Schools, university labs and small inspection firms want a small four-wheel skid-steer robot platform that they can drive by radio on the day it arrives and then load with their own cameras, sensors or test rigs. A catalogue maker will sell it. Pupils will carry it, lean on it and drive it into walls. It runs indoors on dry, dusty floors at 5 to 35 °C, over loose cables and door sills. It must stop if the radio signal is lost, and a jammed wheel must not burn out its drive.

Buyers already own the radio sets and chargers, so these must fit:
- 75 MHz receiver, 32 × 20 × 12 mm, with three-pin plugs at 2.54 mm pitch and pulses of 1 to 2 ms
- antenna, 196 mm tall, on a 1/4-32 stud 9 mm long
- charger plug, 5.5 × 2.5 mm

The maker has sheet-metal, machining and assembly shops. It can call on moulders, foundries, printing bureaux, electronics assemblers, finishers, rubber and foam converters, and distributors of mechanical and electrical parts.

| Need | Target or limit |
|---|---|
| Volume | 200 a year |
| Works cost | US$400 at most; tools US$3,000 in all |
| Footprint | 300 × 300 mm at most |
| Height without antenna | 120 mm at most |
| Mass without payload | 2.5 kg at most |
| Payload | 1.81 kg |
| Clear flat top | 100 × 100 mm at least |
| Ground clearance | 30 mm at least |
| Speed on the level | 0.8 m/s at least |
| Turn on the spot | within a 450 mm circle |
| Supply and running time | 12 V nominal, 1 hour a charge |
| Hand leaning on top | 200 N |
| Knocks | 5 g |

## Design

**What the wheels must do**

I take 2.1 kg for the robot. With its payload it weighs (2.1 + 1.81) × 9.81 = 38 N, or 9.6 N a wheel. The hardest regular duty is the turn on the spot, when all four tyres scrub sideways. With a 159 mm wheelbase, a 207 mm track, 101.6 mm tyres and a grip of 0.9, each wheel needs 0.9 × 9.6 × 159/261 × 0.0508 = 0.27 N m.

Two rarer loads size the structure. A 200 N hand on one side edge of the deck puts 200 × 171.5/207 + 19 = 185 N on that side's two wheels; on a corner, one wheel can take nearly all of that. A 5 g run into a wall puts 192 N on the two front wheels, 96 N each.

**Drive and body: what was weighed**

| Choice | Option | Result |
|---|---|---|
| Drive | One gearmotor per wheel | 0.27 N m needed, 0.35 rated: chosen |
| | One motor per side, with a belt or chain | 0.53 N m on each, over the same motor's rating; adds pulleys and wheel bearings |
| Body | Two folded sheets | No dies; the walls carry the motors directly: chosen |
| | Moulded shell | Its mould alone would break the tool budget |
| | Plates on pillars | Needs four motor brackets, and lets floor dust in |
| Wheels | Stock hobby truck wheels | No tools: chosen |
| | Own rim and tyre | Two moulds for 800 wheels a year |

The gearmotor is a stock 37 mm type: 12 V, 30:1, 200 rpm, 0.35 N m rated and 1.37 N m at stall. On the level the tyres slip at 0.9 × 9.6 × 0.0508 = 0.44 N m, so a stall takes a blocked wheel or a hand pressing down.

**Getting the floor high enough**

The gearhead's shaft lies 7 mm off centre. I turn the motor so that it sits above the axle, which puts the floor's underside 14.3 mm below the axle. A 30 mm clearance then needs a tyre of at least 88.6 mm, and the height limit allows 120 mm. The stock 101.6 mm tyre gives 36.5 mm. With the motor turned over, the gearhead itself would hang to 50.8 − 7 − 18.5 = 25.3 mm.

**Width and length**

Each motor reaches 56 mm in from its wall, tags included. To go in level, the second of a facing pair also needs room for its 20 mm shaft: 2 × 56 + 20 = 132 mm. The tub is 133 mm wide inside.

Lengthwise, 124.6 mm is free between the front and rear motor cans. The battery straps take 91.5 mm of it and the power board 25 mm. The tyres leave 57 mm between them at the sides, where the switch, charging jack and lamp can be reached.

**The folded shell**

Both sheets are 1.5 mm aluminium with six bends each. The deck rests on the tub's walls, and its lips slip inside the tub's end flanges. Eight M3 screws go in from outside into clinch nuts in the cover. Their holes in the tub are 4 mm, to take up the scatter of the bends.

The deck's flat ends 5.3 mm past the axles, and a 20 mm bevel leads down from it. At that edge a 200 N hand tips with 1.1 N m, against the 20.6 × 0.0795 = 1.6 N m that hold the empty robot. With a 12 mm bevel the flat would reach 13.3 mm past the axles, and the hand's 2.7 N m would tip it.

The stop button stands on the deck's nose and the antenna at its tail, so that a 100 mm load sits centrally between them. With the antenna 26 mm further forward, only 78 mm would be left. A load that sat 24 mm ahead of the middle would put 10.9 N on each front wheel, which could then ask up to 0.9 × 10.9 × 0.0508 = 0.50 N m before it slips. The antenna's coil hangs between the rear motors, 2 mm clear of their leads.

Under the hand load one side's wheels bend the floor by 185 N × 36 mm = 6.7 N m. Along the 186 mm bend that averages 6,700 / (186 × 1.5²/6) = 96 MPa, against a yield of about 190 MPa. On a corner half the bend may carry nearly all of it, at twice that stress: about the yield. The peak beside the motors is higher still, so the floor needs thicker sheet or a stiffener there, and then a test.

**From shaft to tyre**

The shaft ends 17 mm short of the wheel's middle, so an aluminium hub bridges the gap. A set screw bears on the shaft's flat, a 12 mm hexagon drives the rim, and an 8-32 screw holds it on. The foam-filled tyres are the only suspension.

**Power, and what happens in a jam**

Ten nickel cells give 12 V, in two stock packs of 1.4 Ah. Lithium would be lighter, but the mass limit doesn't ask for it, and it would need balancing and protection. Nylon straps press the packs into foam pads.

Beside the packs only 22 mm of floor is left, too little for a 33 × 37 mm controller. The two controllers therefore stand on the side walls, one for each side's motors. Each is held to 6.5 A, and each motor has a self-resetting 1.1 A fuse, which passes its rated 0.73 A. A 10 A fuse guards the supply.

Pack leads are 18 AWG and motor leads 20 AWG. The front motors' pairs are twisted and run through a clip at the foot of each wall. No two uses share a plug. The leads of the antenna and the stop button lie in loops, so that the cover lifts far enough to unplug them.

The toggle sits between turning tyres, so it can't be the only manual stop. A red button on the deck's nose latches when it is pressed and breaks the toggle's run line, which cuts off both controllers. Its 16 mm shank stands in the 133 − 2 × 56 = 21 mm between the front motors. How far the robot then coasts is to be tested.

**Pieces made for this robot**

| Piece | Material | Process and what it asks |
|---|---|---|
| Tub, cover | Aluminium 5052-H32 | Laser, brake; reliefs at the bend ends |
| Hub | Aluminium 6061-T6 | Turned, hexagon milled, cross hole drilled and tapped |
| Antenna mount | Acetal | Turned, three holes drilled; insulates the antenna |
| Battery strap | PA12 | Printed from powder; no mould |
| Battery pad | Neoprene sponge | Cut from self-adhesive sheet |
| Controller and power boards | FR4 | Etched, placed and soldered by an electronics assembler |

Motors, wheels, packs, switch, stop button, jack, receiver, antenna, plugs and screws are stock.

**Assembly and service**

1. Press the standoffs into the tub, then fit the wired motors, jack, switch and lamp.
2. Screw in the controllers and power board; stick down the pads, clips and receiver.
3. Plug in the controllers, lower the packs, screw down the straps and connect the rest.
4. Close the cover, which already carries its clinch nuts, antenna base and stop button, then fit hubs, wheels and whip.

A pack change means eight cover screws and two strap screws. The screws of the motors and controllers lie behind the wheels, so a wheel comes off first, and for a motor its hub too.

**Check against the brief**

| Target | Verdict |
|---|---|
| 200 a year | Met: no piece needs its own die or mould |
| Cost and tools | Not costed yet, so quotes must come in before release; stock wheels, folded sheets and printed straps serve it |
| Footprint, 300 × 300 mm | Met: 261 × 260 mm over the tyres |
| Height | Met: 105 mm, at the stop button |
| Mass, 2.5 kg | Met: 2.1 kg |
| Payload | Drive met only with the payload central, where the clear area puts it: 0.27 of 0.35 N m in a spot turn. A load whose weight lies off its middle asks more. That, the life of the gearheads' bushes, and the radio's range with the antenna's coil between the rear motors are to be tested |
| Flat top, 100 × 100 mm | Met: 104 × 124 mm, central, between the stop button and the antenna |
| Clearance | Met: 36.5 mm |
| Speed | Met at 12 V: 1.06 m/s free, less 0.02 for a rolling drag of 5% of the weight. The 0.87 left at 10 V is too near 0.8 for an estimate; to be tested |
| Turning circle, 450 mm | Met when it turns about its middle: under 370 mm. A load set forward moves the pivot; to be tested |
| 12 V, 1 hour | 12 V met. The hour allows a mean of 1.4 A; by the motors' data level running takes about 0.8 A and a spot turn 2.4 A, so the mix is to be tested |
| 200 N hand | Tipping met on the flat top: 1.1 N m at its ends, against the 1.6 N m that hold the empty robot. On the 45° bevel a hand with a grip of 0.5 pushes inward too, with 63 N, and tips with under 1 N m as long as the wheels hold. With the hand at the bevel's foot the far pair bears only about 4 N, so the near two must hold about 63 × 0.0508 / 2 = 1.6 N m each. Idle motors may let them roll, and then up to 190 × 0.026 = 4.9 N m can tip the robot; so can a hand that grips better. The bevel misses as drawn: the ends need less overhang past the axles, or feet that catch a tip, and then a test. Strength: to be tested, above all on a corner, once the floor is stiffened |
| 5 g knock | To be tested |
| Radio loss, jammed wheel | To be tested with the controllers' software; the motor fuses need none, but aren't shown to trip: a stall takes 2.4 A at 12 V and 2.0 at 10 V, and a 1.1 A type trips for certain only at about 2.2. A smaller one must be worked out before release |
| Receiver, antenna, charger | Fit met; the response to the pulses is to be tested with the controllers' software |
| Dry, dusty floors, cables, sills, 5 to 35 °C | To be tested; nothing is sealed, so it must stay dry |

The weakest spot is the gearhead's bush, the wheel's only bearing. The wheel's middle stands 37 mm from the gearhead's face, so the bush takes 0.35 N m standing, about 0.7 N m in a skid turn, 3.5 N m in the wall knock and 7 N m under a hand on a corner. The tyre clears the body by only 8.8 mm, so moving the wheel in would gain little. Its wear stays open: the motor's maker must state the bush's permitted load, and if that is too low, each hub needs its own bearing.

Nothing but friction holds the robot on a slope with the power off. Buyers must still be asked whether they park on ramps; if so, the motors need brakes. A drill through the deck would break through above the packs and leads, so four M3 clinch nuts, 60 × 30 mm apart and clear of the wiring, take the load's screws. The leaflet in the box limits these to 6 mm below the deck's top, which keeps them above the nearest leads.

design.py (build123d, millimetres) builds the pieces and their assembly, and ends with product, the parts list, where each made piece names the folder of its shop programs. Its other words: bodies: what moves as one, the first standing still; joins: how the copies of a body hold; joints: a tree, each at 0 in the pose drawn; holds_by: the pair that keeps a setting, or hand, or load; flexible: thin and springy; rolls: how it runs on the floor; cables: drawn only; order: each copy with the way it comes from, and how far; show: about six seconds of the product at work; along: threaded on before the wire is fixed; in_place: wound, tied or threaded where it sits; carries: the load of its use; yearly: how many are made in a year; spec: the ratings, loads, sizes and flows of such a product; drives: what moves each axis; tools: tool points with their payload. Part 1 of 2:

FILE: design.py
"""MMP-5 four-wheel skid-steer robot platform. The nose points to -x, the switch side is -y."""
import collections
import copy
import math

from build123d import *


# Running gear
WHEELBASE = 159
TRACK = 207
TYRE_D, TYRE_W = 101.6, 53.3
AXLE_Z = TYRE_D / 2
# Each wheel: its end (-1 the nose), its side (-1 the left) and the angle of its first spoke
WHEELS = {"front left": (-1, -1, -2), "front right": (-1, 1, 20), "rear left": (1, -1, 7), "rear right": (1, 1, 40)}

# Chassis: two folded sheets
SHEET = 1.5
BEND_R = 1.5
GAP = 0.3  # between the cover and the tub's flanges and walls, which spring in as the screws are tightened
SEAM = 0.4  # at the tub's open corners; under a knock the walls close it and lean on the end flanges
CUT_PLAY = 0.3  # of whatever passes through a laser-cut hole
CORNER_R = 1  # of the sheets' free corners
BODY_W = 136
FLOOR_Z, DECK_Z = 36.5, 81
DECK_L = 172  # ends near the axles, so that a hand there doesn't tip the robot
BEVEL = 20  # of the deck, at 45 degrees
CHIN = 10  # the tub's bevel, at 45 degrees
FLANGE_Z = 57.5  # top edge of the tub's end flanges
LIP_Z = 48  # lower edge of the cover's lips, inside the flanges
END_SCREW_Z, END_SCREW_Y = 53, (-60, 0, 60)
TAB_W, TAB_Z, TAB_SCREW_Z = 12, 66.5, 71.5  # a tab of the cover inside each wall
RELIEF_W, RELIEF_PAST = 2, 1
WALL_BEND_L, FLOOR_RELIEF_L = 186, 14  # long reliefs spread the wheels' load in the floor
M3_CLEAR, M25_CLEAR, CLINCH_HOLE = 3.4, 2.7, 4.2
COVER_HOLE = 4  # for M3, wide enough for the scatter of the bends
LOAD_HOLES = [(x, y) for x in (-30, 30) for y in (-15, 15)]  # for the payload's nuts, clear of the leads
SIDE_Y = BODY_W / 2
WALL_Y = SIDE_Y - SHEET
LIP_X = DECK_L / 2 + BEVEL
NOSE_X = LIP_X + GAP + SHEET
END_W = 2 * (WALL_Y - SEAM)
TAB_Y = WALL_Y - GAP
INSIDE_Z = FLOOR_Z + SHEET
OUTER_R = BEND_R + SHEET

# Gearmotor, 37 mm spur gearhead with an offset 6 mm shaft
GEARHEAD_D, GEARHEAD_L = 37, 20
CAN_D, CAN_L = 34.4, 32
SHAFT_OFFSET = 7
BOSS_D, BOSS_L = 12, 5
SHAFT_D, SHAFT_L, SHAFT_FLAT, FLAT_L = 6, 20, 5.5, 13
SHAFT_PLAY = 0.03
JOURNAL_L = 8
MOTOR_PCD, MOTOR_TAP_L = 31, 6
MOTOR_HOLES = [(MOTOR_PCD / 2 * math.cos(math.radians(a)), SHAFT_OFFSET + MOTOR_PCD / 2 * math.sin(math.radians(a))) for a in (60, 120, 240, 300)]
TAG_PITCH, TAG_L = 22, 4
TAIL_SCREW_PITCH, BACK_PLATE_T = 26, 2
MOTOR_Z = AXLE_Z + SHAFT_OFFSET
TAIL_Y = WALL_Y - GEARHEAD_L - CAN_L

# Hub: 6 mm bore, 12 mm wheel hexagon, 8-32 UNC end thread
HUB_D, HUB_L, HUB_CHAMFER = 15, 31, 0.5
HEX_AF, HEX_D, HEX_L = 12, 13.5, 7  # its corners are turned off
HUB_BORE_L = WALL_Y + SHAFT_L - (TRACK / 2 - HUB_L)  # its floor stops on the shaft's end
HUB_THREAD_L, HUB_TAP_DRILL = 12, 3.5
SET_SCREW_D, SET_SCREW_AT = 4, 24.5
UNC8_D, UNC8_PITCH = 4.17, 0.794
WHEEL_SCREW_L, WHEEL_WASHER = 12.7, (4.4, 9.5, 0.8)

# Rim: 2.2 inch bead seat, five spokes in a deep dish
RIM_D, RIM_W = 55.9, 48.3
FLANGE_D, FLANGE_T = 59.4, 1.75
RIM_MOUTH_R, RIM_THROAT_R = 26.4, 25.6
DISH_HIGH, DISH_LOW, DISH_R, DISH_T = 22, 10, 7.5, 3
WELL_R, WEB_T = 6.2, 3  # the screw's well
RIM_BOSS_R, SOCKET_L, SOCKET_PLAY, RIM_HOLE = 8.9, 6, 0.2, 4.5
SOCKET_CORNER = 0.6
SPOKES, SPOKE_W = 5, 14
WINDOW_R, WINDOW_CORNER, SPOKE_BEVEL = 25, 0.8, 1
DRAFT, ROOT_R, SPOKE_ROOT_R = 1.5, 0.6, 1

# Tyre: rows of diamond blocks, and lugs on the shoulders
TREAD_DEPTH, CARCASS = 2.2, 2
TREAD_PITCHES = 20
BLOCK_L, BLOCK_W, BLOCK_ROOT, BLOCK_DRAFT = 15.6, 20.4, 3.4, 16  # at the root, inside the carcass
TREAD_ROWS = ((0, 50.8, 0, 0), (10.5, 50.1, 7, 0.5), (20.5, 48.1, 22, 0))  # across, radius, lean, part of a pitch
SHOULDER_CUT = 3.6
LUG_R, LUG_L, LUG_W, LUG_LEAN, LUG_FOOT_R = 42, 6, 4.2, 70, 36
# Sections as (radius, across): the crown's end, then the middle and end of each arc toward the bead
TREAD_LINE = ((48.3, 20), (45.9, 24.5), (41.5, TYRE_W / 2))
CARCASS_LINE = ((46.2, 19.3), (44.3, 22.7), (41, 24.6), (36, 25.4), (FLANGE_D / 2 + 0.1, 23.7))
ROOM_LINE = ((44.3, 18.6), (42.9, 21.2), (40.5, 22.6), (36, 23.4), (31.8, 22.2))
BEAD_R, BEAD_W = 30.8, 3
FOAM_D, FOAM_W = 92, 38

# Antenna and its mount: 19.05 deck opening, 6.35 fixing hole, three 2-56 UNC screws
ANTENNA_X = 67  # behind a central load
MOUNT_D, MOUNT_T, MOUNT_PCD = 30, 3.5, 25
DECK_HOLE, SPIGOT_L = 19.05, 3
SPIGOT_D = DECK_HOLE - CUT_PLAY
MOUNT_BORE, MOUNT_WELL_D, MOUNT_WELL_L, MOUNT_HOLE, MOUNT_CHAMFER = 6.35, 9.5, 2, 2.5, 0.3
UNC2_D, UNC2_PITCH, MOUNT_SCREW_L = 2.18, 0.454, 9.5
MOUNT_NUT = (UNC2_D, 4.76, 3.2)
MOUNT_HOLES = [(MOUNT_PCD / 2 * math.cos(math.radians(a)), MOUNT_PCD / 2 * math.sin(math.radians(a))) for a in (0, 120, 240)]
ANTENNA_L, WHIP_D, COLLAR_L = 196, 1.8, 5
STUD_D, STUD_L, STUD_PITCH, COIL_L = 6.3, 9, 0.794, 8

# Stop button on the deck's nose, whose flatted shank stands between the front motors
STOP_X = -67
STOP_D, STOP_FLAT, STOP_DEPTH, STOP_HEAD_D, STOP_HIGH = 16, 14.8, 25, 29, 24
STOP_TAG_PITCH, STOP_TAG_L = 5, 4
STOP_NUT = (STOP_D, 20, 2.5)

# Fittings in the left wall: place along x, height, diameter
LAMP_X, LAMP_Z, LAMP_D = -2.5, 60, 3
JACK_X, JACK_Z, JACK_D = 7, 59.5, 8
SWITCH_X, SWITCH_Z, SWITCH_D = 19, 61, 6
JACK_FLAT, SWITCH_FLAT = 7.2, 5.5  # over the bushings' flats, which D-shaped holes keep from turning
SWITCH_PITCH, SWITCH_DEPTH, JACK_DEPTH, LAMP_DEPTH = 4.7, 16, 14, 8
JACK_NOSE, JACK_TAG_PITCH, LAMP_PITCH = 2.5, 5, 2.54
GROMMET_D, GROMMET_HOLE, GROMMET_FACE, GROMMET_BACK = 5.5, 4.5, 0.6, 0.9
LOCK_T = 0.5  # toothed washers behind the wall and under the antenna
PANEL_T = SHEET + LOCK_T
LEVER_THROW, LEVER_PIVOT = 10, 4

# Keyed JST headers: pitch, pin's side, hole, body past the end pins, its two faces from the pins, its height, height with the plug
Series = collections.namedtuple("Series", "pitch pin hole past back front high mated")
VH = Series(3.96, 1.14, 1.7, 1.95, -4.8, 2, 3.2, 16.5)
XH = Series(2.5, 0.64, 1, 2.45, -3.4, 2.35, 7, 9.8)
PH = Series(2, 0.5, 0.75, 1.95, -2.8, 1.7, 6, 8)
SOCKETS = {"power": (VH, 3), "motor": (VH, 2), "switch": (XH, 3), "jack": (XH, 2), "signal": (PH, 3), "lamp": (PH, 2), "stop": (PH, 4)}
PIN_TAIL = 3.4  # from the board's face
LOCK_FACE, LOCK_HIGH, LOCK_CATCH, LOCK_BARB = 3.2, 9.4, 7, 0.5  # the VH header's locking wall
SHROUD, SHROUD_FLOOR, KEY_W, PLUG_PLAY = 0.6, 1.8, 1, 0.1
GRIP = 0.04  # of a blade or pin in its contacts
XT30, XT30_PITCH, XT30_HOLE, XT30_KEY = (10.2, 5.2, 10.7), 5, 1.8, 1.3
XT30_NOSE, XT30_GRIP, XT30_CUP = 5.5, 6, 2.5
FUSE_HOLDER, FUSE_HOLE = (6.7, 16, 7.4), 1.8
FUSE_PINS = [(u, v) for u in (-1.7, 1.7) for v in (-4.96, 4.96)]

# Speed controllers, one on each wall, screwed on from outside behind the rear tyres; u runs along a board and v across it
BOARD_T, BOARD_R = 1.6, 1.5
BOARD_L, BOARD_H = 33, 37
BOARD_X, BOARD_Z = 42, 59
BOARD_HOLES = [(0, 3.5), (-12, -14), (12, -14)]
SPACER_D, SPACER_L, SPACER_SHANK, SPACER_KNURL, SPACER_TEETH = 5.6, 3, 1.5, 4.5, 18  # broaching standoffs, pressed into the board
SOCKET_V, MOTOR_SOCKET_U = 13, 11
CONTROLLER_SOCKETS = [("power", 0, SOCKET_V, 0), ("motor", -MOTOR_SOCKET_U, SOCKET_V, 0), ("motor", MOTOR_SOCKET_U, SOCKET_V, 0)]  # kind, u, v, turn

# Battery: two stock packs of five 4/5 AA cells, which lift out between the controllers' plugs
CELL_D, CELLS, PACK_W, PACK_GAP = 14.5, 5, 43.5, 2
PACK_X, PACK_Y = 14, (PACK_W + PACK_GAP) / 2
PACK_L = CELLS * CELL_D
PACK_TAG_Y, PACK_TAG_L = 15, 3
PAD_T, PAD_SQUEEZE = 3, 1
PACK_Z = INSIDE_Z + PAD_T - PAD_SQUEEZE
PACK_TOP = PACK_Z + CELL_D

# A nylon strap boxes each pack in and presses it into its pad; the screws seat on the standoffs
PACK_STANDOFF_L = 22
STRAP_W, STRAP_T = 14, FLOOR_Z + PACK_STANDOFF_L - PACK_TOP
STRAP_RIB_W, STRAP_RIB_H = 6, 3
FOOT_L, FOOT_PLAY, FOOT_HOLE, LEAD_IN = 9, 0.5, 4.7, 0.6
STRAP_SCREW_X = PACK_L / 2 + FOOT_PLAY + FOOT_L / 2
ARM_X, ARM_W, ARM_T = 8, 8, 2.5  # off the middle, so that the two straps' inner ears pass each other
EAR_H, EAR_PLAY = 8, 0.3
EAR_T = PACK_GAP - 2 * EAR_PLAY

# Power board, across the floor ahead of the packs; u runs to the right and v to the nose
POWER_L, POWER_W = 90, 25
POWER_X, POWER_Y = -47, -12
POWER_HOLES = [(-37.5, 8.5), (-5.5, -8.5), (14, 8.5), (30.5, -8.5)]
BOARD_STANDOFF_L = 6  # from the floor's underside, where it ends flush
PANEL_U, SIGNAL_U, SIGNAL_V = -24.5, 41, 5.5
POWER_SOCKETS = [("power", -37.5, -5.5, 180), ("power", 31, 4.5, 270), ("switch", PANEL_U, 7.5, 0), ("jack", PANEL_U, 0, 0), ("lamp", PANEL_U, -7.5, 0),
                 ("signal", SIGNAL_U, SIGNAL_V, 90), ("signal", SIGNAL_U, -SIGNAL_V, 90), ("stop", 1, 8.5, 0)]
FUSE_U = -14.5
BATTERY_PLUGS = [(side * 6.5 - POWER_Y, -7, 180) for side in (-1, 1)]  # between the straps, with a finger's room ahead and behind

# Receiver and cable fixings
RECEIVER_X, RECEIVER_Y, RECEIVER, TAPE = -43, 44.5, (32, 20, 12), (30, 20, 1)
SERVO_PITCH, SERVO_PLUG_H, PLUG_SINK, CHANNELS, AERIAL = 2.54, 12, 6, [(-7, -3), (-7, 2)], (12, 0)
CLIP_X, CLIP_Y, CLIP_RISE = -26, 60, 4.5
TIE_Y, TIE_W, TIE_BUNDLE = 26, 2.5, (-13.6, 13.6)

UP = (Align.CENTER, Align.CENTER, Align.MIN)
DOWN = (Align.CENTER, Align.CENTER, Align.MAX)


def bent_section(plane, outside, side):
    """The section of a folded sheet, from the corners of its outer face."""
    with BuildSketch(plane) as section:
        with BuildLine():
            FilletPolyline(*outside, radius=OUTER_R)
            offset(amount=SHEET, side=side)
        make_face()
    return section.sketch


def both_ends(half):
    return [(-a, b) for a, b in reversed(half)] + list(half)


def wall_outline():
    """Corners of a side wall above its bend, as (x, height over the tub's underside)."""
    foot, top = OUTER_R + RELIEF_PAST, DECK_Z - SHEET - FLOOR_Z
    under = LIP_X - SHEET - SEAM
    shoulder = DECK_L / 2 - SHEET * math.tan(math.pi / 8) - SEAM
    return both_ends([(shoulder, top), (under, top - (under - shoulder)), (under, FLANGE_Z - FLOOR_Z), (NOSE_X, FLANGE_Z - FLOOR_Z), (NOSE_X, CHIN),
                      (NOSE_X - CHIN + foot, foot), (WALL_BEND_L / 2, foot), (WALL_BEND_L / 2, OUTER_R)])


def wall_holes(side):
    """Round holes of a side wall, as (x, height over the tub's underside, diameter)."""
    holes = [(0, TAB_SCREW_Z, COVER_HOLE)]
    for x in (-WHEELBASE / 2, WHEELBASE / 2):
        holes += [(x, AXLE_Z, BOSS_D + CUT_PLAY)] + [(x + u, AXLE_Z + v, M3_CLEAR) for u, v in MOTOR_HOLES]
    holes += [(BOARD_X + u, BOARD_Z + v, M3_CLEAR) for u, v in BOARD_HOLES]
    if side < 0:
        holes += [(LAMP_X, LAMP_Z, GROMMET_HOLE)]
    return [(x, z - FLOOR_Z, d) for x, z, d in holes]


def keyed_holes():
    """D-shaped holes of the left wall, as (x, height over the tub's underside, diameter, size over the flat)."""
    return [(x, z - FLOOR_Z, d + CUT_PLAY, flat + CUT_PLAY) for x, z, d, flat in ((JACK_X, JACK_Z, JACK_D, JACK_FLAT), (SWITCH_X, SWITCH_Z, SWITCH_D, SWITCH_FLAT))]


def floor_holes():
    """Places of the standoffs: those of the battery straps, then those of the power board."""
    return [(PACK_X + end * STRAP_SCREW_X, side * PACK_Y) for side in (-1, 1) for end in (-1, 1)], [(POWER_X - v, POWER_Y + u) for u, v in POWER_HOLES]


def d_shape(d, flat):
    """A circle with a flat toward +x."""
    with BuildSketch() as shape:
        Circle(d / 2)
        with Locations((flat - d / 2, 0)):
            Rectangle(d, d, align=(Align.MIN, Align.CENTER), mode=Mode.SUBTRACT)
    return shape.sketch


def free_corners(part, z):
    """The edges through the sheet's thickness at one height."""
    return part.edges().filter_by(Plane.XY).filter_by_position(Axis.Z, z - 0.01, z + 0.01).filter_by(lambda edge: abs(edge.length - SHEET) < 0.01)


def make_tub():
    """Origin: the middle of the underside."""
    lengthwise = bent_section(Plane.XZ, both_ends([(NOSE_X - CHIN, 0), (NOSE_X, CHIN), (NOSE_X, FLANGE_Z - FLOOR_Z)]), Side.LEFT)
    crosswise = bent_section(Plane.YZ, both_ends([(SIDE_Y, 0), (SIDE_Y, OUTER_R + RELIEF_PAST)]), Side.LEFT)
    keyed = [Pos(x, z) * d_shape(d, flat) for x, z, d, flat in keyed_holes()]
    with BuildPart() as tub:
        extrude(lengthwise, amount=END_W / 2, both=True)
        # the floor ends where the walls' bends begin, with a relief at each end of these
        with BuildSketch():
            with Locations((0, SIDE_Y), (0, -SIDE_Y)):
                Rectangle(WALL_BEND_L, 2 * OUTER_R)
            with GridLocations(WALL_BEND_L + RELIEF_W, BODY_W, 2, 2):
                SlotCenterToCenter(2 * FLOOR_RELIEF_L, RELIEF_W, rotation=90)
        extrude(amount=SHEET, mode=Mode.SUBTRACT)
        extrude(crosswise, amount=WALL_BEND_L / 2, both=True)
        for side in (-1, 1):
            with BuildSketch(Plane.XZ.offset(-side * WALL_Y)):
                Polygon(*wall_outline(), align=None)
                for x, z, d in wall_holes(side):
                    with Locations((x, z)):
                        Circle(d / 2, mode=Mode.SUBTRACT)
                if side < 0:
                    add(keyed, mode=Mode.SUBTRACT)
            extrude(amount=SHEET, dir=(0, side, 0))
        fillet([edge for edge in free_corners(tub, FLANGE_Z - FLOOR_Z) if abs(edge.center().X) > LIP_X], CORNER_R)
        with BuildSketch(Plane.YZ):
            with Locations(*[(y, END_SCREW_Z - FLOOR_Z) for y in END_SCREW_Y]):
                Circle(COVER_HOLE / 2)
        extrude(amount=NOSE_X, both=True, mode=Mode.SUBTRACT)
        with Locations(*[place for group in floor_holes() for place in group]):
            Cylinder(CLINCH_HOLE / 2, SHEET, align=UP, mode=Mode.SUBTRACT)
    return tub.part


def make_cover():
    """Origin: the middle of the deck's top face."""
    lengthwise = bent_section(Plane.XZ, both_ends([(DECK_L / 2, 0), (LIP_X, -BEVEL), (LIP_X, LIP_Z - DECK_Z)]), Side.RIGHT)
    crosswise = bent_section(Plane.YZ, both_ends([(TAB_Y, 0), (TAB_Y, TAB_Z - DECK_Z)]), Side.RIGHT)
    keyed = [Pos(STOP_X, 0) * d_shape(STOP_D + CUT_PLAY, STOP_FLAT + CUT_PLAY)]
    with BuildPart() as cover:
        extrude(lengthwise, amount=SIDE_Y, both=True)
        # the lips narrow to pass between the walls
        with Locations(*[(0, side * SIDE_Y, FLANGE_Z + SEAM - DECK_Z) for side in (-1, 1)]):
            Box(2 * NOSE_X, BODY_W - END_W, FLANGE_Z, align=DOWN, mode=Mode.SUBTRACT)
        with BuildSketch():
            with Locations((0, SIDE_Y), (0, -SIDE_Y)):
                Rectangle(TAB_W, 2 * (SIDE_Y - TAB_Y + OUTER_R))
            with GridLocations(TAB_W + RELIEF_W, 2 * TAB_Y, 2, 2):
                SlotCenterToCenter(2 * OUTER_R, RELIEF_W, rotation=90)
            with Locations((ANTENNA_X, 0)):
                Circle(DECK_HOLE / 2)
                with Locations(*MOUNT_HOLES):
                    Circle(MOUNT_HOLE / 2)
            with Locations(*LOAD_HOLES):
                Circle(CLINCH_HOLE / 2)
            add(keyed)
        extrude(amount=-SHEET, mode=Mode.SUBTRACT)
        extrude(crosswise, amount=TAB_W / 2, both=True)
        steps = [edge for edge in free_corners(cover, FLANGE_Z + SEAM - DECK_Z) if abs(edge.center().Y) > WALL_Y]
        fillet([*steps, *free_corners(cover, LIP_Z - DECK_Z), *free_corners(cover, TAB_Z - DECK_Z)], CORNER_R)
        with BuildSketch(Plane.YZ):
            with Locations(*[(y, END_SCREW_Z - DECK_Z) for y in END_SCREW_Y]):
                Circle(CLINCH_HOLE / 2)
        extrude(amount=NOSE_X, both=True, mode=Mode.SUBTRACT)
        with BuildSketch(Plane.XZ):
            with Locations((0, TAB_SCREW_Z - DECK_Z)):
                Circle(CLINCH_HOLE / 2)
        extrude(amount=SIDE_Y, both=True, mode=Mode.SUBTRACT)
    return cover.part


def make_hub():
    """Origin: the end that the rim bears on; the motor's shaft enters from -z."""
    r, c, bore, thread, core = HUB_D / 2, HUB_CHAMFER, SHAFT_D / 2, UNC8_D / 2, HUB_TAP_DRILL / 2
    tip, floor = HEX_AF / 2 - c, HUB_BORE_L - HUB_L
    with BuildPart() as hub:
        with BuildSketch(Plane.XZ):
            Polygon((thread, 0), (thread, -HUB_THREAD_L), (core, -HUB_THREAD_L), (core, floor), (bore, floor), (bore, c - HUB_L), (bore + c, -HUB_L),
                    (r - c, -HUB_L), (r, c - HUB_L), (r, -HEX_L), (HEX_D / 2, -HEX_L), (HEX_D / 2, tip - HEX_D / 2), (tip, 0), align=None)
        revolve(axis=Axis.Z)
        with BuildSketch():
            Circle(HUB_D)
            RegularPolygon(HEX_AF / 2, 6, major_radius=False, mode=Mode.SUBTRACT)
        extrude(amount=-HEX_L, mode=Mode.SUBTRACT)
        with BuildSketch(Plane.XZ):
            with Locations((0, -SET_SCREW_AT)):
                Circle(SET_SCREW_D / 2)
        extrude(amount=-HUB_D, mode=Mode.SUBTRACT)
    return hub.part


def make_antenna_mount():
    """Origin: the face that lies on the deck."""
    r, c = MOUNT_D / 2, MOUNT_CHAMFER
    with BuildPart() as mount:
        with BuildSketch(Plane.XZ):
            Polygon((MOUNT_BORE / 2, -SPIGOT_L), (SPIGOT_D / 2 - c, -SPIGOT_L), (SPIGOT_D / 2, c - SPIGOT_L), (SPIGOT_D / 2, 0), (r, 0), (r, MOUNT_T - c), (r - c, MOUNT_T),
                    (MOUNT_WELL_D / 2, MOUNT_T), (MOUNT_WELL_D / 2, MOUNT_T - MOUNT_WELL_L), (MOUNT_BORE / 2, MOUNT_T - MOUNT_WELL_L), align=None)
        revolve(axis=Axis.Z)
        with Locations(*MOUNT_HOLES):
            Hole(MOUNT_HOLE / 2)
    return mount.part


def pins(kind):
    """Places of a socket's pins from the middle of their row; pin 1 comes first."""
    series, count = SOCKETS[kind]
    return [(k - (count - 1) / 2) * series.pitch for k in range(count)]


def seat(u, v, turn):
    return Pos(u, v) * Rot(0, 0, turn)


def socket_holes(sockets):
    return [(seat(*place) * Pos(p, 0), SOCKETS[kind][0].hole) for kind, *place in sockets for p in pins(kind)]


def bare_board(length, width, holes):
    """Origin: the middle of the solder side."""
    with BuildPart() as board:
        with BuildSketch():
            RectangleRounded(length, width, BOARD_R)
            for place, d in holes:
                with Locations(place):
                    Circle(d / 2, mode=Mode.SUBTRACT)
        extrude(amount=BOARD_T)
    return board.part


def make_controller_board():
    return bare_board(BOARD_L, BOARD_H, [(place, CLINCH_HOLE) for place in BOARD_HOLES] + socket_holes(CONTROLLER_SOCKETS))


def make_power_board():
    battery = [(seat(*place) * Pos(pole * XT30_PITCH / 2, 0), XT30_HOLE) for place in BATTERY_PLUGS for pole in (-1, 1)]
    fuse = [((FUSE_U + u, v), FUSE_HOLE) for u, v in FUSE_PINS]
    return bare_board(POWER_L, POWER_W, [(place, M25_CLEAR) for place in POWER_HOLES] + socket_holes(POWER_SOCKETS) + battery + fuse)


def make_battery_pad():
    with BuildPart() as pad:
        with BuildSketch():
            RectangleRounded(PACK_L - CELL_D / 2, PACK_W - 5, 3)
        extrude(amount=PAD_T)
    return pad.part


def make_battery_strap():
    """A ribbed bar over all five cells, with a foot round each standoff and an ear down each side of the pack. Origin: the middle of the pack's top."""
    foot_h, inner, outer, ear = PACK_TOP - INSIDE_Z, STRAP_SCREW_X - FOOT_L / 2, STRAP_SCREW_X + FOOT_L / 2, PACK_W / 2 + EAR_PLAY
    with BuildPart() as strap:
        with BuildSketch(Plane.XZ):
            Polygon(*both_ends([(inner, 0), (inner, LEAD_IN - foot_h), (inner + LEAD_IN, -foot_h), (outer, -foot_h), (outer, STRAP_T)]), align=None)
        extrude(amount=STRAP_W / 2, both=True)
        fillet(strap.edges().filter_by(Axis.Z).filter_by(lambda edge: abs(edge.center().X) > STRAP_SCREW_X), 2)
        with BuildSketch(Plane.XZ):
            Polygon(*both_ends([(inner - 2 * STRAP_RIB_H, STRAP_T + STRAP_RIB_H), (inner, STRAP_T)]), align=None)
        extrude(amount=STRAP_RIB_W / 2, both=True)
        with BuildSketch(Plane.YZ.offset(ARM_X)):
            Polygon(*both_ends([(ear, 0), (ear, 2 * LEAD_IN - EAR_H), (ear + LEAD_IN, -EAR_H), (ear + EAR_T, -EAR_H), (ear + EAR_T, ARM_T)]), align=None)
        extrude(amount=ARM_W / 2, both=True)
        with Locations(*[Pos(end * STRAP_SCREW_X, 0, -foot_h) * Rot(180, 0, 0) for end in (-1, 1)]):
            CounterSinkHole(FOOT_HOLE / 2, FOOT_HOLE / 2 + LEAD_IN, counter_sink_angle=90)
    return strap.part


# ---- Bought parts

def rim_underside():
    """The rim's hollow back as (r, z), from the inner mouth up under the dish and down the boss."""
    rise = (DISH_HIGH - DISH_LOW) / (RIM_THROAT_R - DISH_R)
    root = RIM_BOSS_R + 0.3
    return [(RIM_MOUTH_R, -RIM_W / 2), (RIM_THROAT_R, DISH_HIGH - DISH_T), (root, DISH_HIGH - DISH_T - rise * (RIM_THROAT_R - root)), (RIM_BOSS_R, -SOCKET_L)]


def face_at(part, z):
    return part.faces().filter_by(Plane.XY).filter_by_position(Axis.Z, z - 0.01, z + 0.01)[0]


def spoke_bevel():
    """What bevels the two spokes beside the first window: a funnel that leans with the dish."""
    rise, between = (DISH_HIGH - DISH_LOW) / (RIM_THROAT_R - DISH_R), math.pi / SPOKES
    with BuildPart() as funnel:
        outlines = []
        for grow, lift in ((0, -SPOKE_BEVEL - 0.3), (2 * SPOKE_BEVEL, SPOKE_BEVEL - 0.3)):
            half = SPOKE_W / 2 - grow
            corner = between - math.asin(half / RIM_THROAT_R)
            corners = [(half / math.sin(between), 0), (RIM_THROAT_R, corner), (RIM_THROAT_R, -corner)]
            outlines.append(Face(Wire.make_polygon([(r * math.cos(between + a), r * math.sin(between + a), DISH_LOW + rise * (r - DISH_R) + lift) for r, a in corners])))
        loft(outlines, ruled=True)
    return funnel.part


def make_rim():
    """Origin: the wheel's middle, on the floor of the hexagon socket; +z is outboard."""
    seat, lip, face = RIM_D / 2, FLANGE_D / 2, RIM_W / 2
    shoulder, bevel = face - FLANGE_T, spoke_bevel()
    with BuildPart() as rim:
        with BuildSketch(Plane.XZ) as profile:
            Polygon(*rim_underside(), (RIM_HOLE / 2, -SOCKET_L), (RIM_HOLE / 2, WEB_T), (WELL_R, WEB_T), (DISH_R - 1, DISH_LOW - 1), (DISH_R, DISH_LOW),
                    (RIM_THROAT_R, DISH_HIGH), (RIM_MOUTH_R, face), (lip - 0.1, face), (lip, shoulder + 0.1), (seat, shoulder),
                    (seat, -shoulder), (lip, -shoulder - 0.1), (lip - 0.1, -face), align=None)
            fillet(profile.vertices().group_by(Axis.Y)[-1], 0.8)
            for roots, radius in (([*rim_underside()[1:3], (RIM_THROAT_R, DISH_HIGH)], SPOKE_ROOT_R), ([(WELL_R, WEB_T), (seat, shoulder), (seat, -shoulder)], ROOT_R)):
                fillet([profile.vertices().sort_by_distance((r, z, 0))[0] for r, z in roots], radius)
        revolve(axis=Axis.Z)
        # 12 mm wheel hexagon, with a lead-in
        with BuildSketch() as hexagon:
            RegularPolygon((HEX_AF + SOCKET_PLAY) / 2, 6, major_radius=False)
            fillet(hexagon.vertices(), SOCKET_CORNER)
        extrude(amount=-SOCKET_L, taper=-0.5, mode=Mode.SUBTRACT)
        chamfer(face_at(rim, -SOCKET_L).inner_wires()[0].edges(), 0.4)
        fillet(face_at(rim, 0).outer_wire().edges(), SOCKET_CORNER - 0.1)
        # three-cornered windows between the spokes
        for z, grow in ((DISH_LOW - DISH_T, 0), (face, (face - DISH_LOW + DISH_T) * math.tan(math.radians(DRAFT)))):
            half, reach, between = SPOKE_W / 2 - grow, WINDOW_R + grow, math.pi / SPOKES
            corner = between - math.asin(half / reach)
            with BuildSketch(Plane.XY.offset(z).rotated((0, 0, 180 / SPOKES))) as window:
                with BuildLine():
                    arc = ThreePointArc((reach * math.cos(corner), -reach * math.sin(corner)), (reach, 0), (reach * math.cos(corner), reach * math.sin(corner)))
                    Polyline(arc @ 1, (half / math.sin(between), 0), arc @ 0)
                make_face()
                fillet(window.vertices(), WINDOW_CORNER + grow)
        cutter = loft(ruled=True, mode=Mode.PRIVATE)
        with PolarLocations(0, SPOKES):
            add(cutter, mode=Mode.SUBTRACT)
            add(bevel, mode=Mode.SUBTRACT)
    return rim.part


def tyre_section(crown, arcs, straights):
    """A section that is the same on both sides of the crown: arcs, then straights to the middle plane."""
    with BuildSketch(Plane.XZ) as section:
        with BuildLine():
            ThreePointArc((arcs[0][0], -arcs[0][1]), (crown, 0), arcs[0])
            for s in (-1, 1):
                points = [(r, s * z) for r, z in (*arcs, *straights)]
                for k in range(0, len(arcs) - 1, 2):
                    ThreePointArc(*points[k:k + 3])
                Polyline(*points[len(arcs) - 1:], (straights[-1][0], 0))
        make_face()
    return section.sketch


def tyre_room():
    """The section of the tyre's air room, out to the axis."""
    bead = RIM_W / 2 - FLANGE_T - BEAD_W
    return tyre_section(TYRE_D / 2 - TREAD_DEPTH - CARCASS, ROOM_LINE, [(BEAD_R, bead), (0, bead)])


def tyre_body():
    """The tyre's outside, with its tread, before it is hollowed."""
    crown, seat, shoulder = TYRE_D / 2, RIM_D / 2, RIM_W / 2 - FLANGE_T
    tread = tyre_section(crown, TREAD_LINE, [(LUG_FOOT_R, TYRE_W / 2)])
    carcass = tyre_section(crown - TREAD_DEPTH, CARCASS_LINE, [(CARCASS_LINE[-1][0], shoulder + 0.1), (seat + ROOT_R, shoulder), (seat, shoulder - ROOT_R)])
    with BuildPart() as pitch:
        for across, radius, lean, part in TREAD_ROWS:
            for s in (-1, 1) if across else (1,):
                normal = Vector(math.cos(math.radians(lean)), 0, s * math.sin(math.radians(lean)))
                with BuildSketch(Rot(0, 0, part * 360 / TREAD_PITCHES) * Plane((radius, 0, s * across), (0, s, 0), normal).offset(-BLOCK_ROOT).location):
                    length = BLOCK_L * radius / crown
                    Polygon((length / 2, 0), (0, BLOCK_W / 2), (-length / 2, 0), (0, -BLOCK_W / 2), align=None)
                    if across == TREAD_ROWS[-1][0]:
                        with Locations((0, SHOULDER_CUT)):
                            Rectangle(BLOCK_L, BLOCK_W, align=(Align.CENTER, Align.MIN), mode=Mode.SUBTRACT)
                extrude(amount=BLOCK_ROOT + 1, taper=BLOCK_DRAFT)
        for s in (-1, 1):
            normal = Vector(math.cos(math.radians(LUG_LEAN)), 0, s * math.sin(math.radians(LUG_LEAN)))
            for part in (0.25, 0.75):
                with BuildSketch(Rot(0, 0, part * 360 / TREAD_PITCHES) * Plane((LUG_R, 0, s * TYRE_W / 2), (0, s, 0), normal).location):
                    Rectangle(LUG_W, LUG_L)
                extrude(amount=TREAD_DEPTH + 1, both=True)
        revolve(tread, axis=Axis.Z, mode=Mode.INTERSECT)
    with BuildPart() as body:
        revolve(carcass, axis=Axis.Z)
        add([place * copy.deepcopy(pitch.part) for place in PolarLocations(0, TREAD_PITCHES).locations])
    return body.part


def make_tyre():
    """Origin: the wheel's middle. The beads fit a 2.2 inch rim."""
    outside, room = tyre_body(), tyre_room()
    with BuildPart() as tyre:
        add(outside)
        revolve(room, axis=Axis.Z, mode=Mode.SUBTRACT)
    return tyre.part


def make_tyre_insert():
    """A foam ring whose edges press into the tyre's shoulders."""
    with BuildPart() as insert:
        Cylinder(FOAM_D / 2, FOAM_W)
        Hole(RIM_D / 2)
    return insert.part


def make_gearhead():
    """Origin: the shaft's axis in the mounting face."""
    with BuildPart() as head:
        with Locations((0, SHAFT_OFFSET)):
            Cylinder(GEARHEAD_D / 2, GEARHEAD_L, align=DOWN)
        chamfer(head.edges().filter_by(GeomType.CIRCLE), 0.5)
        with Locations((0, SHAFT_OFFSET, BACK_PLATE_T - GEARHEAD_L)):
            Torus(GEARHEAD_D / 2, 0.3, mode=Mode.SUBTRACT)
        Cylinder(BOSS_D / 2, BOSS_L, align=UP)
        chamfer(head.edges().sort_by(Axis.Z)[-1], 0.5)
        with Locations((0, 0, BOSS_L)):
            Cylinder(SHAFT_D / 2 + 0.02, BOSS_L + JOURNAL_L, align=DOWN, mode=Mode.SUBTRACT)
        with Locations((0, 0, -JOURNAL_L)):
            Cylinder(SHAFT_D / 2 + 2.1, 3.2, align=UP, mode=Mode.SUBTRACT)
        with Locations(*MOTOR_HOLES):
            Cylinder(1.5, MOTOR_TAP_L, align=DOWN, mode=Mode.SUBTRACT)
    return head.part


def make_motor():
    """The motor behind the gearhead, with its tail bearing, two screw heads and two solder tags. Origin: its front face."""
    with BuildPart() as motor:
        Cylinder(CAN_D / 2, CAN_L, align=DOWN)
        fillet(motor.edges().filter_by(GeomType.CIRCLE), 1)
        with Locations((0, 0, -CAN_L)):
            Cylinder(CAN_D / 2 - 1.5, 0.5, align=UP, mode=Mode.SUBTRACT)
        with Locations((0, 0, 0.5 - CAN_L)):
            Cylinder(5, 3, align=DOWN)
            with GridLocations(0, TAIL_SCREW_PITCH, 1, 2):
                Cylinder(2.2, 1.6, align=DOWN)
            with GridLocations(TAG_PITCH, 0, 2, 1):
                Box(4, 6, 1.5, align=DOWN)
                Box(0.5, 3, TAG_L + 0.5, align=DOWN)
    return motor.part


def make_output_shaft():
    with BuildPart() as shaft:
        with Locations((0, 0, 0.1 - JOURNAL_L)):
            Cylinder((SHAFT_D - SHAFT_PLAY) / 2, SHAFT_L + JOURNAL_L - 0.1, align=UP)
            chamfer(shaft.edges().sort_by(Axis.Z)[-1], 0.4)
            Cylinder(SHAFT_D / 2 + 2, 3, align=UP)
        with Locations((0, SHAFT_FLAT - SHAFT_D / 2, SHAFT_L)):
            Box(SHAFT_D, SHAFT_D, FLAT_L, align=(Align.CENTER, Align.MIN, Align.MAX), mode=Mode.SUBTRACT)
    return shaft.part


def make_suppressor():
    """A ceramic disc capacitor whose legs reach from tag to tag."""
    with BuildPart() as disc:
        Cylinder(0.3, TAG_PITCH - 0.5, rotation=(0, 90, 0))
        with Locations((0, -2.5, 0)):
            Cylinder(3, 1.6)
    return disc.part


def make_screw(d, length, head_d, head_h, key, domed=True):
    with BuildPart() as screw:
        Cylinder(head_d / 2, head_h, align=UP)
        fillet(screw.edges().sort_by(Axis.Z)[-1], head_h * (0.8 if domed else 0.1))
        Cylinder(d / 2, length, align=DOWN)
        chamfer(screw.edges().sort_by(Axis.Z)[0], d * 0.12)
        with BuildSketch(Plane.XY.offset(head_h)):
            RegularPolygon(key / 2, 6, major_radius=False)
        extrude(amount=-0.6 * head_h, mode=Mode.SUBTRACT)
    return screw.part


def make_set_screw():
    with BuildPart() as screw:
        Cylinder(SET_SCREW_D / 2, 5, align=DOWN)
        chamfer(screw.edges().sort_by(Axis.Z)[0], 0.48)
        with BuildSketch():
            RegularPolygon(1, 6, major_radius=False)
        extrude(amount=-2, mode=Mode.SUBTRACT)
    return screw.part


def make_nut(d, flats, high):
    with BuildPart() as nut:
        with BuildSketch():
            RegularPolygon(flats / 2, 6, major_radius=False, rotation=30)
            Circle(d / 2, mode=Mode.SUBTRACT)
        extrude(amount=high)
    return nut.part


def make_ring(bore, outside, high):
    with BuildPart() as ring:
        Cylinder(outside / 2, high, align=UP)
        Hole(bore / 2)
    return ring.part


def make_clinch_nut():
    with BuildPart() as nut:
        Cylinder(3.15, 1.5, align=UP)
        Cylinder(CLINCH_HOLE / 2, 0.9, align=DOWN)
        Hole(1.5)
    return nut.part


def make_flanged_screw():
    """ISO 7380-2 M3x6."""
    screw = make_screw(3, 6, 5.2, 1.65, 2)
    with BuildPart() as flanged:
        Cylinder(3.45, 0.6, align=UP)
        add(screw)
    return flanged.part


def make_spacer():
    """Broaching standoff for circuit boards, M3. Origin: the board's solder side."""
    with BuildPart() as spacer:
        Cylinder(SPACER_D / 2, SPACER_L, align=DOWN)
        Cylinder(CLINCH_HOLE / 2 - PLUG_PLAY, SPACER_SHANK, align=UP)
        with BuildSketch():
            with PolarLocations(SPACER_KNURL / 2, SPACER_TEETH):
                Polygon((0, 0), (-0.4, 0.3), (-0.4, -0.3), align=None)
        extrude(amount=SPACER_SHANK)
        Hole(1.5)
    return spacer.part


def make_battery_pack():
    """Five cells in a shrink sleeve, whose leads leave from two tags at the front. Origin: the middle of the underside."""
    with BuildPart() as pack:
        with BuildSketch(Plane.XZ):
            with Locations((0, CELL_D / 2)):
                with GridLocations(CELL_D, 0, CELLS, 1):
                    Circle(CELL_D / 2 - 0.01)
                Rectangle(PACK_L - CELL_D, CELL_D - 3)
        extrude(amount=PACK_W / 2, both=True)
        with Locations(*[(1 - PACK_L / 2, s * PACK_TAG_Y, CELL_D / 2) for s in (-1, 1)]):
            Box(PACK_TAG_L + 1, 4, 0.4, align=(Align.MAX, Align.CENTER, Align.CENTER))
    return pack.part


def make_socket(kind):
    """A top-entry header as its footprint has it: pin 1 at -x, the locking wall or key slot at +y. Origin: the board's face, in the middle of the pins."""
    series, row = SOCKETS[kind][0], pins(kind)
    wide, deep = 2 * (row[-1] + series.past), series.front - series.back
    with BuildPart() as socket:
        with Locations((0, (series.front + series.back) / 2)):
            Box(wide, deep, series.high, align=UP)
            if series != VH:
                with Locations((0, 0, SHROUD_FLOOR)):
                    Box(wide - 2 * SHROUD, deep - 2 * SHROUD, series.high, align=UP, mode=Mode.SUBTRACT)
                    Box(KEY_W + 2 * PLUG_PLAY, deep, series.high, align=(Align.CENTER, Align.MIN, Align.MIN), mode=Mode.SUBTRACT)
        if series == VH:
            with BuildSketch(Plane.YZ):
                Polygon((VH.front, 0), (LOCK_FACE, 0), (LOCK_FACE, LOCK_CATCH), (LOCK_FACE + LOCK_BARB, LOCK_CATCH), (LOCK_FACE - LOCK_BARB, LOCK_HIGH), (VH.front, LOCK_HIGH), align=None)
            extrude(amount=row[-1] + 0.75, both=True)
        with Locations(*[(p, 0, -PIN_TAIL) for p in row]):
            Box(series.pin, series.pin, PIN_TAIL + 0.65 * series.mated, align=UP)
    return socket.part


def make_plug(kind):
    """The crimp housing for a header, with the header's origin. A VH latch hooks over the locking wall; the others slide into the shroud by a key."""
    series, row = SOCKETS[kind][0], pins(kind)
    foot, inset, grip = (VH.high, PLUG_PLAY, 0) if series == VH else (SHROUD_FLOOR, SHROUD + PLUG_PLAY, GRIP)
    with BuildPart() as plug:
        with Locations((0, (series.front + series.back) / 2, foot)):
            Box(2 * (row[-1] + series.past - inset), series.front - series.back - 2 * inset, series.mated - foot, align=UP)
        if series == VH:
            hook, arm, catch = LOCK_FACE + PLUG_PLAY, LOCK_FACE + LOCK_BARB + PLUG_PLAY, LOCK_CATCH - 0.05
            with BuildSketch(Plane.YZ):
                Polygon((hook, catch), (arm, catch - 2), (arm + 0.9, catch - 2), (arm + 0.9, 13.5), (arm + 1.9, VH.mated), (arm + 0.9, VH.mated), (arm, 14),
                        (0, 14), (0, 13), (arm, 13), (arm, catch), align=None)
            extrude(amount=row[-1], both=True)
        else:
            with Locations((0, series.front, foot)):
                Box(KEY_W, 2 * inset, series.mated - foot, align=(Align.CENTER, Align.MAX, Align.MIN))
        with Locations(*[(p, 0) for p in row]):
            Box(series.pin - grip, series.pin, 0.7 * series.mated, align=UP, mode=Mode.SUBTRACT)
    return plug.part


def make_switch():
    """Case and tags of a miniature changeover toggle. Origin: the wall's outer face."""
    with BuildPart() as switch:
        with Locations((0, 0, -PANEL_T - 0.6)):
            Box(8, 13, 9.4, align=DOWN)
            with GridLocations(0, SWITCH_PITCH, 1, 3):
                Box(2, 0.8, SWITCH_DEPTH - PANEL_T - 0.6, align=DOWN)
    return switch.part


def make_switch_bushing():
    section = Pos(0, 0, -PANEL_T) * d_shape(SWITCH_D, SWITCH_FLAT)
    with BuildPart() as bushing:
        with Locations((0, 0, -PANEL_T)):
            Box(8, 13, 0.6, align=DOWN)
        extrude(section, amount=PANEL_T + 5)
        with Locations((0, 0, LEVER_PIVOT)):
            Sphere(1.95, mode=Mode.SUBTRACT)
    return bushing.part


def make_switch_lever():
    """Origin: its pivot."""
    with BuildPart() as lever:
        Sphere(1.9)
        Cone(1.1, 1.35, 9, align=UP)
        fillet(lever.edges().sort_by(Axis.Z)[-1], 1)
    return lever.part


def make_jack():
    """Insulated 5.5 x 2.5 mm DC socket that goes in from behind the wall. Origin: the wall's outer face."""
    section = Pos(0, 0, -PANEL_T) * d_shape(JACK_D, JACK_FLAT)
    with BuildPart() as jack:
        extrude(section, amount=PANEL_T + JACK_NOSE)
        with Locations((0, 0, -PANEL_T)):
            Cylinder(5.25, 8, align=DOWN)
            with GridLocations(0, JACK_TAG_PITCH, 1, 2):
                Box(2, 0.5, JACK_DEPTH - PANEL_T, align=DOWN)
        with Locations((0, 0, JACK_NOSE - 10)):
            Cylinder(2.85, 10, align=UP, mode=Mode.SUBTRACT)
            Cylinder(1.25, 8.5, align=UP)
    return jack.part


def make_lamp_grommet():
    """Origin: the wall's outer face."""
    with BuildPart() as grommet:
        Cylinder(GROMMET_D / 2, GROMMET_FACE, align=UP)
        Cylinder(GROMMET_HOLE / 2, SHEET, align=DOWN)
        with Locations((0, 0, -SHEET)):
            Cone(GROMMET_HOLE / 2, GROMMET_D / 2, GROMMET_BACK, align=DOWN)
        Hole(LAMP_D / 2 - GRIP)
    return grommet.part


def make_lamp():
    """3 mm LED, pushed into its grommet from behind as far as its flange. Origin: the wall's outer face."""
    with BuildPart() as lamp:
        with Locations((0, 0, -SHEET - GROMMET_BACK)):
            Cylinder(LAMP_D / 2, 4.3, align=UP)
            fillet(lamp.edges().sort_by(Axis.Z)[-1], 1.3)
            Cylinder(1.9, 1, align=DOWN)
            with GridLocations(0, LAMP_PITCH, 1, 2):
                Box(0.5, 0.5, LAMP_DEPTH - SHEET - GROMMET_BACK, align=DOWN)
    return lamp.part


def make_fuse_holder():
    """Origin: the board's face."""
    with BuildPart() as holder:
        Box(*FUSE_HOLDER, align=UP)
        with Locations((0, 4, FUSE_HOLDER[2]), (0, -4, FUSE_HOLDER[2])):
            Box(0.8, 2.8, 7, align=DOWN, mode=Mode.SUBTRACT)
        with Locations(*FUSE_PINS):
            Box(0.4, 1.5, PIN_TAIL, align=DOWN)
    return holder.part


def make_fuse():
    """Mini blade fuse, ISO 8820-3."""
    with BuildPart() as fuse:
        Box(3.8, 10.9, 8.8, align=UP)
        with Locations((0, 4), (0, -4)):
            Box(0.8 + GRIP, 2.8, 6.8, align=DOWN)
    return fuse.part


def xt30_section(inset):
    """The XT30's outline, keyed by two bevels at its minus pole (-x)."""
    with BuildSketch() as section:
        Rectangle(XT30[0] - 2 * inset, XT30[1] - 2 * inset)
        chamfer(section.vertices().group_by(Axis.X)[0], XT30_KEY - inset / 2)
    return section.sketch


def make_battery_plug():
    """The XT30's half with pins, upright on the board. Origin: the board's face."""
    outside, mouth = xt30_section(0), Pos(0, 0, XT30[2]) * xt30_section(SHROUD)
    with BuildPart() as plug:
        extrude(outside, amount=XT30[2])
        extrude(mouth, amount=-XT30_NOSE - PLUG_PLAY, mode=Mode.SUBTRACT)
        with GridLocations(XT30_PITCH, 0, 2, 1):
            Cylinder(1 + GRIP / 2, XT30[2] - 1, align=UP)
            Cylinder(0.8, PIN_TAIL, align=DOWN)
    return plug.part


def make_battery_socket():
    """The XT30's shrouded half, on a pack's leads. Origin: its shoulder."""
    outside, nose = xt30_section(0), xt30_section(SHROUD + PLUG_PLAY)
    with BuildPart() as socket:
        extrude(outside, amount=XT30_GRIP)
        extrude(nose, amount=-XT30_NOSE)
        with GridLocations(XT30_PITCH, 0, 2, 1):
            Cylinder(1.3, XT30_GRIP + XT30_CUP, align=UP)
            Cylinder(1, XT30_NOSE, align=DOWN, mode=Mode.SUBTRACT)
    return socket.part


def make_stop_button():
    """It latches when pressed and is twisted to let go. Origin: the deck's top face."""
    section = Pos(0, 0, STOP_TAG_L - STOP_DEPTH) * d_shape(STOP_D, STOP_FLAT)
    with BuildPart() as button:
        with Locations((0, 0, STOP_HIGH)):
            Cylinder(STOP_HEAD_D / 2, STOP_HIGH / 2, align=DOWN)
        fillet(button.edges().filter_by(GeomType.CIRCLE), 2)
        Cylinder(10, STOP_HIGH / 2, align=UP)
        extrude(section, amount=STOP_DEPTH - STOP_TAG_L)
        with Locations((0, 0, STOP_TAG_L - STOP_DEPTH)):
            with GridLocations(0, STOP_TAG_PITCH, 1, 2):
                Box(2, 0.5, STOP_TAG_L, align=DOWN)
    return button.part


def make_receiver():
    with BuildPart() as receiver:
        Box(*RECEIVER, align=UP)
        fillet(receiver.edges().filter_by(Axis.Z), 1.5)
        with Locations(*[(x, y, RECEIVER[2]) for x, y in CHANNELS]):
            Box(3 * SERVO_PITCH, SERVO_PITCH, PLUG_SINK, align=DOWN, mode=Mode.SUBTRACT)
        with Locations((*AERIAL, RECEIVER[2])):
            Box(SERVO_PITCH, SERVO_PITCH, PLUG_SINK, align=DOWN, mode=Mode.SUBTRACT)
    return receiver.part


def make_receiver_plug(poles):
    with BuildPart() as plug:
        Box(poles * SERVO_PITCH, SERVO_PITCH + GRIP, SERVO_PLUG_H, align=UP)
    return plug.part


def make_mounting_tape():
    with BuildPart() as tape:
        Box(*TAPE, align=UP)
    return tape.part


def make_cable_clip():
    """Self-adhesive saddle; the leads are pressed in through its slit and lie along x."""
    with BuildPart() as clip:
        Box(10, 10, 1.2, align=UP)
        with BuildSketch(Plane.YZ):
            with Locations((0, CLIP_RISE)):
                Circle(3.5)
                Rectangle(7, CLIP_RISE, align=(Align.CENTER, Align.MAX))
                Circle(2.5, mode=Mode.SUBTRACT)
                Rectangle(1, CLIP_RISE, align=(Align.CENTER, Align.MIN), mode=Mode.SUBTRACT)
        extrude(amount=2, both=True)
    return clip.part


def make_cable_tie():
    """Round a rear motor and its two leads. Origin: the motor's axis."""
    with BuildPart() as tie:
        for grow, mode in ((1, Mode.ADD), (0, Mode.SUBTRACT)):
            big, small, far = CAN_D / 2 + grow, 2.2 + grow, math.hypot(*TIE_BUNDLE)
            s = (big - small) / far
            c = math.sqrt(1 - s * s)
            with BuildSketch(Plane.XZ):
                with BuildLine():
                    ThreePointArc((big * s, big * c), (-big, 0), (big * s, -big * c))
                    ThreePointArc((far + small * s, small * c), (far + small, 0), (far + small * s, -small * c))
                    for way in (-1, 1):
                        Line((big * s, way * big * c), (far + small * s, way * small * c))
                make_face()
            extrude(amount=TIE_W / 2, both=True, mode=mode)
        with Locations((far + 2.4, 0, 0)):
            Box(3, 4.5, 4.5, align=(Align.MIN, Align.CENTER, Align.CENTER))
    return tie.part


def make_antenna_base():
    """Collar, threaded stud and loading coil. Origin: under the collar."""
    with BuildPart() as base:
        Cylinder(4, COLLAR_L, align=UP)
        chamfer(base.edges().sort_by(Axis.Z)[-1], 1)
        Cylinder(STUD_D / 2, STUD_L, align=DOWN)
        Cylinder(2.5, STUD_L + COIL_L, align=DOWN)
        with Locations((0, 0, COLLAR_L)):
            Cylinder(1.5, 6, align=DOWN, mode=Mode.SUBTRACT)
    return base.part


def make_whip():
    """Origin: the shoulder of its ferrule."""
    length = ANTENNA_L - COLLAR_L
    with BuildPart() as whip:
        Cylinder(2.2, 7, align=UP)
        chamfer(whip.edges().sort_by(Axis.Z)[-1], 1)
        Cylinder(1.5, 5, align=DOWN)
        Cylinder(WHIP_D / 2, length - 2, align=UP)
        with Locations((0, 0, length - 2)):
            Sphere(2)
    return whip.part


# ---- Places

def on_wall(x, y, z):
    """A frame whose z points outboard and whose y points up."""
    side = 1 if y > 0 else -1
    return Plane((x, y, z), (-side, 0, 0), (0, side, 0)).location


def on_end(x, y, z):
    return Plane((x, y, z), (0, 1, 0), (1 if x > 0 else -1, 0, 0)).location


FLIP = Rot(0, 180, 0)
SIDES = (-1, 1)
motor_at = [on_wall(end * WHEELBASE / 2, side * WALL_Y, AXLE_Z) for end, side, _ in WHEELS.values()]
shaft_at = [at * Rot(0, 0, turn) for at, (_, _, turn) in zip(motor_at, WHEELS.values())]
wheel_at = [at * Pos(0, 0, TRACK / 2 - WALL_Y) for at in shaft_at]
board_at = [on_wall(BOARD_X, side * (WALL_Y - SPACER_L), BOARD_Z) * FLIP for side in SIDES]
spacer_at = [at * Pos(u, v) for at in board_at for u, v in BOARD_HOLES]
power_at = Pos(POWER_X, POWER_Y, FLOOR_Z + BOARD_STANDOFF_L) * Rot(0, 0, 90)
ON_BOARD = Pos(0, 0, BOARD_T)
# Every socket as (kind, place): the left controller's, the right one's, then the power board's
all_sockets = [(kind, at * ON_BOARD * seat(*place)) for at, sockets in (*[(at, CONTROLLER_SOCKETS) for at in board_at], (power_at, POWER_SOCKETS)) for kind, *place in sockets]
socket_at = {kind: [at for its, at in all_sockets if its == kind] for kind in SOCKETS}
battery_plug_at = [power_at * ON_BOARD * seat(*place) for place in BATTERY_PLUGS]
fuse_at = power_at * ON_BOARD * Pos(FUSE_U, 0)
strap_posts, board_posts = floor_holes()
cover_screw_at = [on_end(end * NOSE_X, y, END_SCREW_Z) for end in SIDES for y in END_SCREW_Y] + [on_wall(0, side * SIDE_Y, TAB_SCREW_Z) for side in SIDES]
pack_at = [Pos(PACK_X, side * PACK_Y, PACK_Z) for side in SIDES]
mount_at = Pos(ANTENNA_X, 0, DECK_Z)
collar_at = mount_at * Pos(0, 0, MOUNT_T - MOUNT_WELL_L)
stop_at = Pos(STOP_X, 0, DECK_Z)
switch_at, jack_at, lamp_at = (on_wall(x, -SIDE_Y, z) for x, z in ((SWITCH_X, SWITCH_Z), (JACK_X, JACK_Z), (LAMP_X, LAMP_Z)))
receiver_at = Pos(RECEIVER_X, RECEIVER_Y, INSIDE_Z + TAPE[2])
channel_at = [receiver_at * Pos(x, y, RECEIVER[2] - PLUG_SINK) for x, y in CHANNELS]
aerial_at = receiver_at * Pos(*AERIAL, RECEIVER[2] - PLUG_SINK)

if __name__ == "__main__":
    hub, rim, tyre, insert = make_hub(), make_rim(), make_tyre(), make_tyre_insert()
    gearhead, motor, shaft, suppressor = make_gearhead(), make_motor(), make_output_shaft(), make_suppressor()
    m3_screw, board_screw = make_screw(3, 6, 5.7, 1.65, 2), make_screw(2.5, 5, 4.7, 1.4, 1.5)
    wheel_screw, mount_screw = make_screw(UNC8_D, WHEEL_SCREW_L, 7.9, 2.2, 2.4), make_screw(UNC2_D, MOUNT_SCREW_L, 3.6, 2.2, 2, domed=False)
    set_screw, clinch_nut, mount_nut = make_set_screw(), make_clinch_nut(), make_nut(*MOUNT_NUT)
    wheel_washer, pack_screw, spacer = make_ring(*WHEEL_WASHER), make_flanged_screw(), make_spacer()

    board_standoff, pack_standoff = make_ring(2.5, CLINCH_HOLE, BOARD_STANDOFF_L), make_ring(3, CLINCH_HOLE, PACK_STANDOFF_L)
    board, pack, pad, strap = make_controller_board(), make_battery_pack(), make_battery_pad(), make_battery_strap()
    battery_plug, battery_socket = make_battery_plug(), make_battery_socket()
    socket, plug = {kind: make_socket(kind) for kind in SOCKETS}, {kind: make_plug(kind) for kind in SOCKETS}
    servo_plug, clip, tie = make_receiver_plug(3), make_cable_clip(), make_cable_tie()
    assembly = Compound(children=[
        Pos(0, 0, FLOOR_Z) * make_tub(),  # Tub-1
        Pos(0, 0, DECK_Z) * make_cover(),  # Cover-1
        *[at * m3_screw for at in cover_screw_at],  # Cover screw
        *[at * Pos(0, 0, -2 * SHEET - GAP) * FLIP * clinch_nut for at in cover_screw_at],  # Clinch nut
        *[Pos(x, y, DECK_Z - SHEET) * FLIP * clinch_nut for x, y in LOAD_HOLES],  # Load nut
        *[at * gearhead for at in motor_at],  # Gearhead
        *[at * Pos(0, SHAFT_OFFSET, -GEARHEAD_L) * motor for at in motor_at],  # Motor
        *[at * shaft for at in shaft_at],  # Output shaft
        *[at * Pos(0, SHAFT_OFFSET - 1, 0.6 - GEARHEAD_L - CAN_L - TAG_L) * suppressor for at in motor_at],  # Suppressor
        *[at * Pos(u, v, SHEET) * m3_screw for at in motor_at for u, v in MOTOR_HOLES],  # Motor screw
        *[at * hub for at in wheel_at],  # Hub
        *[at * Pos(0, SHAFT_FLAT - SHAFT_D / 2 + 5, -SET_SCREW_AT) * Rot(-90, 0, 0) * set_screw for at in wheel_at],  # Set screw
        *[at * rim for at in wheel_at],  # Rim
        *[at * tyre for at in wheel_at],  # Tyre
        *[at * insert for at in wheel_at],  # Tyre insert
        *[at * Pos(0, 0, WEB_T) * wheel_washer for at in wheel_at],  # Wheel washer
        *[at * Pos(0, 0, WEB_T + WHEEL_WASHER[2]) * wheel_screw for at in wheel_at],  # Wheel screw
        *[at * board for at in board_at],  # Controller board
        *[at * spacer for at in spacer_at],  # Controller standoff
        *[at * Pos(0, 0, -SPACER_L - SHEET) * FLIP * m3_screw for at in spacer_at],  # Controller screw
        power_at * make_power_board(),  # Power board-1
        *[Pos(x, y, FLOOR_Z) * board_standoff for x, y in board_posts],  # Board standoff
        *[power_at * Pos(u, v, BOARD_T) * board_screw for u, v in POWER_HOLES],  # Board screw
        *[at * socket["power"] for at in socket_at["power"]],  # Power socket
        *[at * socket["motor"] for at in socket_at["motor"]],  # Motor socket
        *[at * socket["signal"] for at in socket_at["signal"]],  # Signal socket
        *[at * socket["switch"] for at in socket_at["switch"]],  # Switch socket
        *[at * socket["jack"] for at in socket_at["jack"]],  # Jack socket
        *[at * socket["lamp"] for at in socket_at["lamp"]],  # Lamp socket
        *[at * socket["stop"] for at in socket_at["stop"]],  # Stop socket
        *[at * plug["power"] for at in socket_at["power"]],  # Power plug
        *[at * plug["motor"] for at in socket_at["motor"]],  # Motor plug
        *[at * plug["signal"] for at in socket_at["signal"]],  # Signal plug
        *[at * plug["switch"] for at in socket_at["switch"]],  # Switch plug
        *[at * plug["jack"] for at in socket_at["jack"]],  # Jack plug
        *[at * plug["lamp"] for at in socket_at["lamp"]],  # Lamp plug
        *[at * plug["stop"] for at in socket_at["stop"]],  # Stop plug
        *[at * pack for at in pack_at],  # Battery pack
        *[at * Pos(0, 0, INSIDE_Z - PACK_Z) * pad for at in pack_at],  # Battery pad
        *[at * Pos(0, 0, CELL_D) * Rot(0, 0, turn) * strap for at, turn in zip(pack_at, (180, 0))],  # Battery strap
        *[Pos(x, y, FLOOR_Z) * pack_standoff for x, y in strap_posts],  # Pack standoff
        *[Pos(x, y, FLOOR_Z + PACK_STANDOFF_L) * pack_screw for x, y in strap_posts],  # Pack screw
        switch_at * make_switch(),  # Main switch-1
        switch_at * make_switch_bushing(),  # Switch bushing-1
        switch_at * Pos(0, 0, LEVER_PIVOT) * Rot(-LEVER_THROW, 0, 0) * make_switch_lever(),  # Switch lever-1
        switch_at * Pos(0, 0, -PANEL_T) * make_ring(SWITCH_D + 0.2, 9.5, LOCK_T),  # Switch washer-1
        switch_at * make_nut(SWITCH_D, 8, 1.6),  # Switch nut-1
        jack_at * make_jack(),  # Charging jack-1
        jack_at * Pos(0, 0, -PANEL_T) * make_ring(JACK_D + 0.2, 11, LOCK_T),  # Jack washer-1
        jack_at * make_nut(JACK_D, 10, 2),  # Jack nut-1
        lamp_at * make_lamp(),  # Power lamp-1
        lamp_at * make_lamp_grommet(),  # Lamp grommet-1
        fuse_at * make_fuse_holder(),  # Fuse holder-1
        fuse_at * Pos(0, 0, FUSE_HOLDER[2]) * make_fuse(),  # Fuse-1
        *[at * battery_plug for at in battery_plug_at],  # Battery plug
        *[at * Pos(0, 0, XT30[2]) * battery_socket for at in battery_plug_at],  # Battery socket
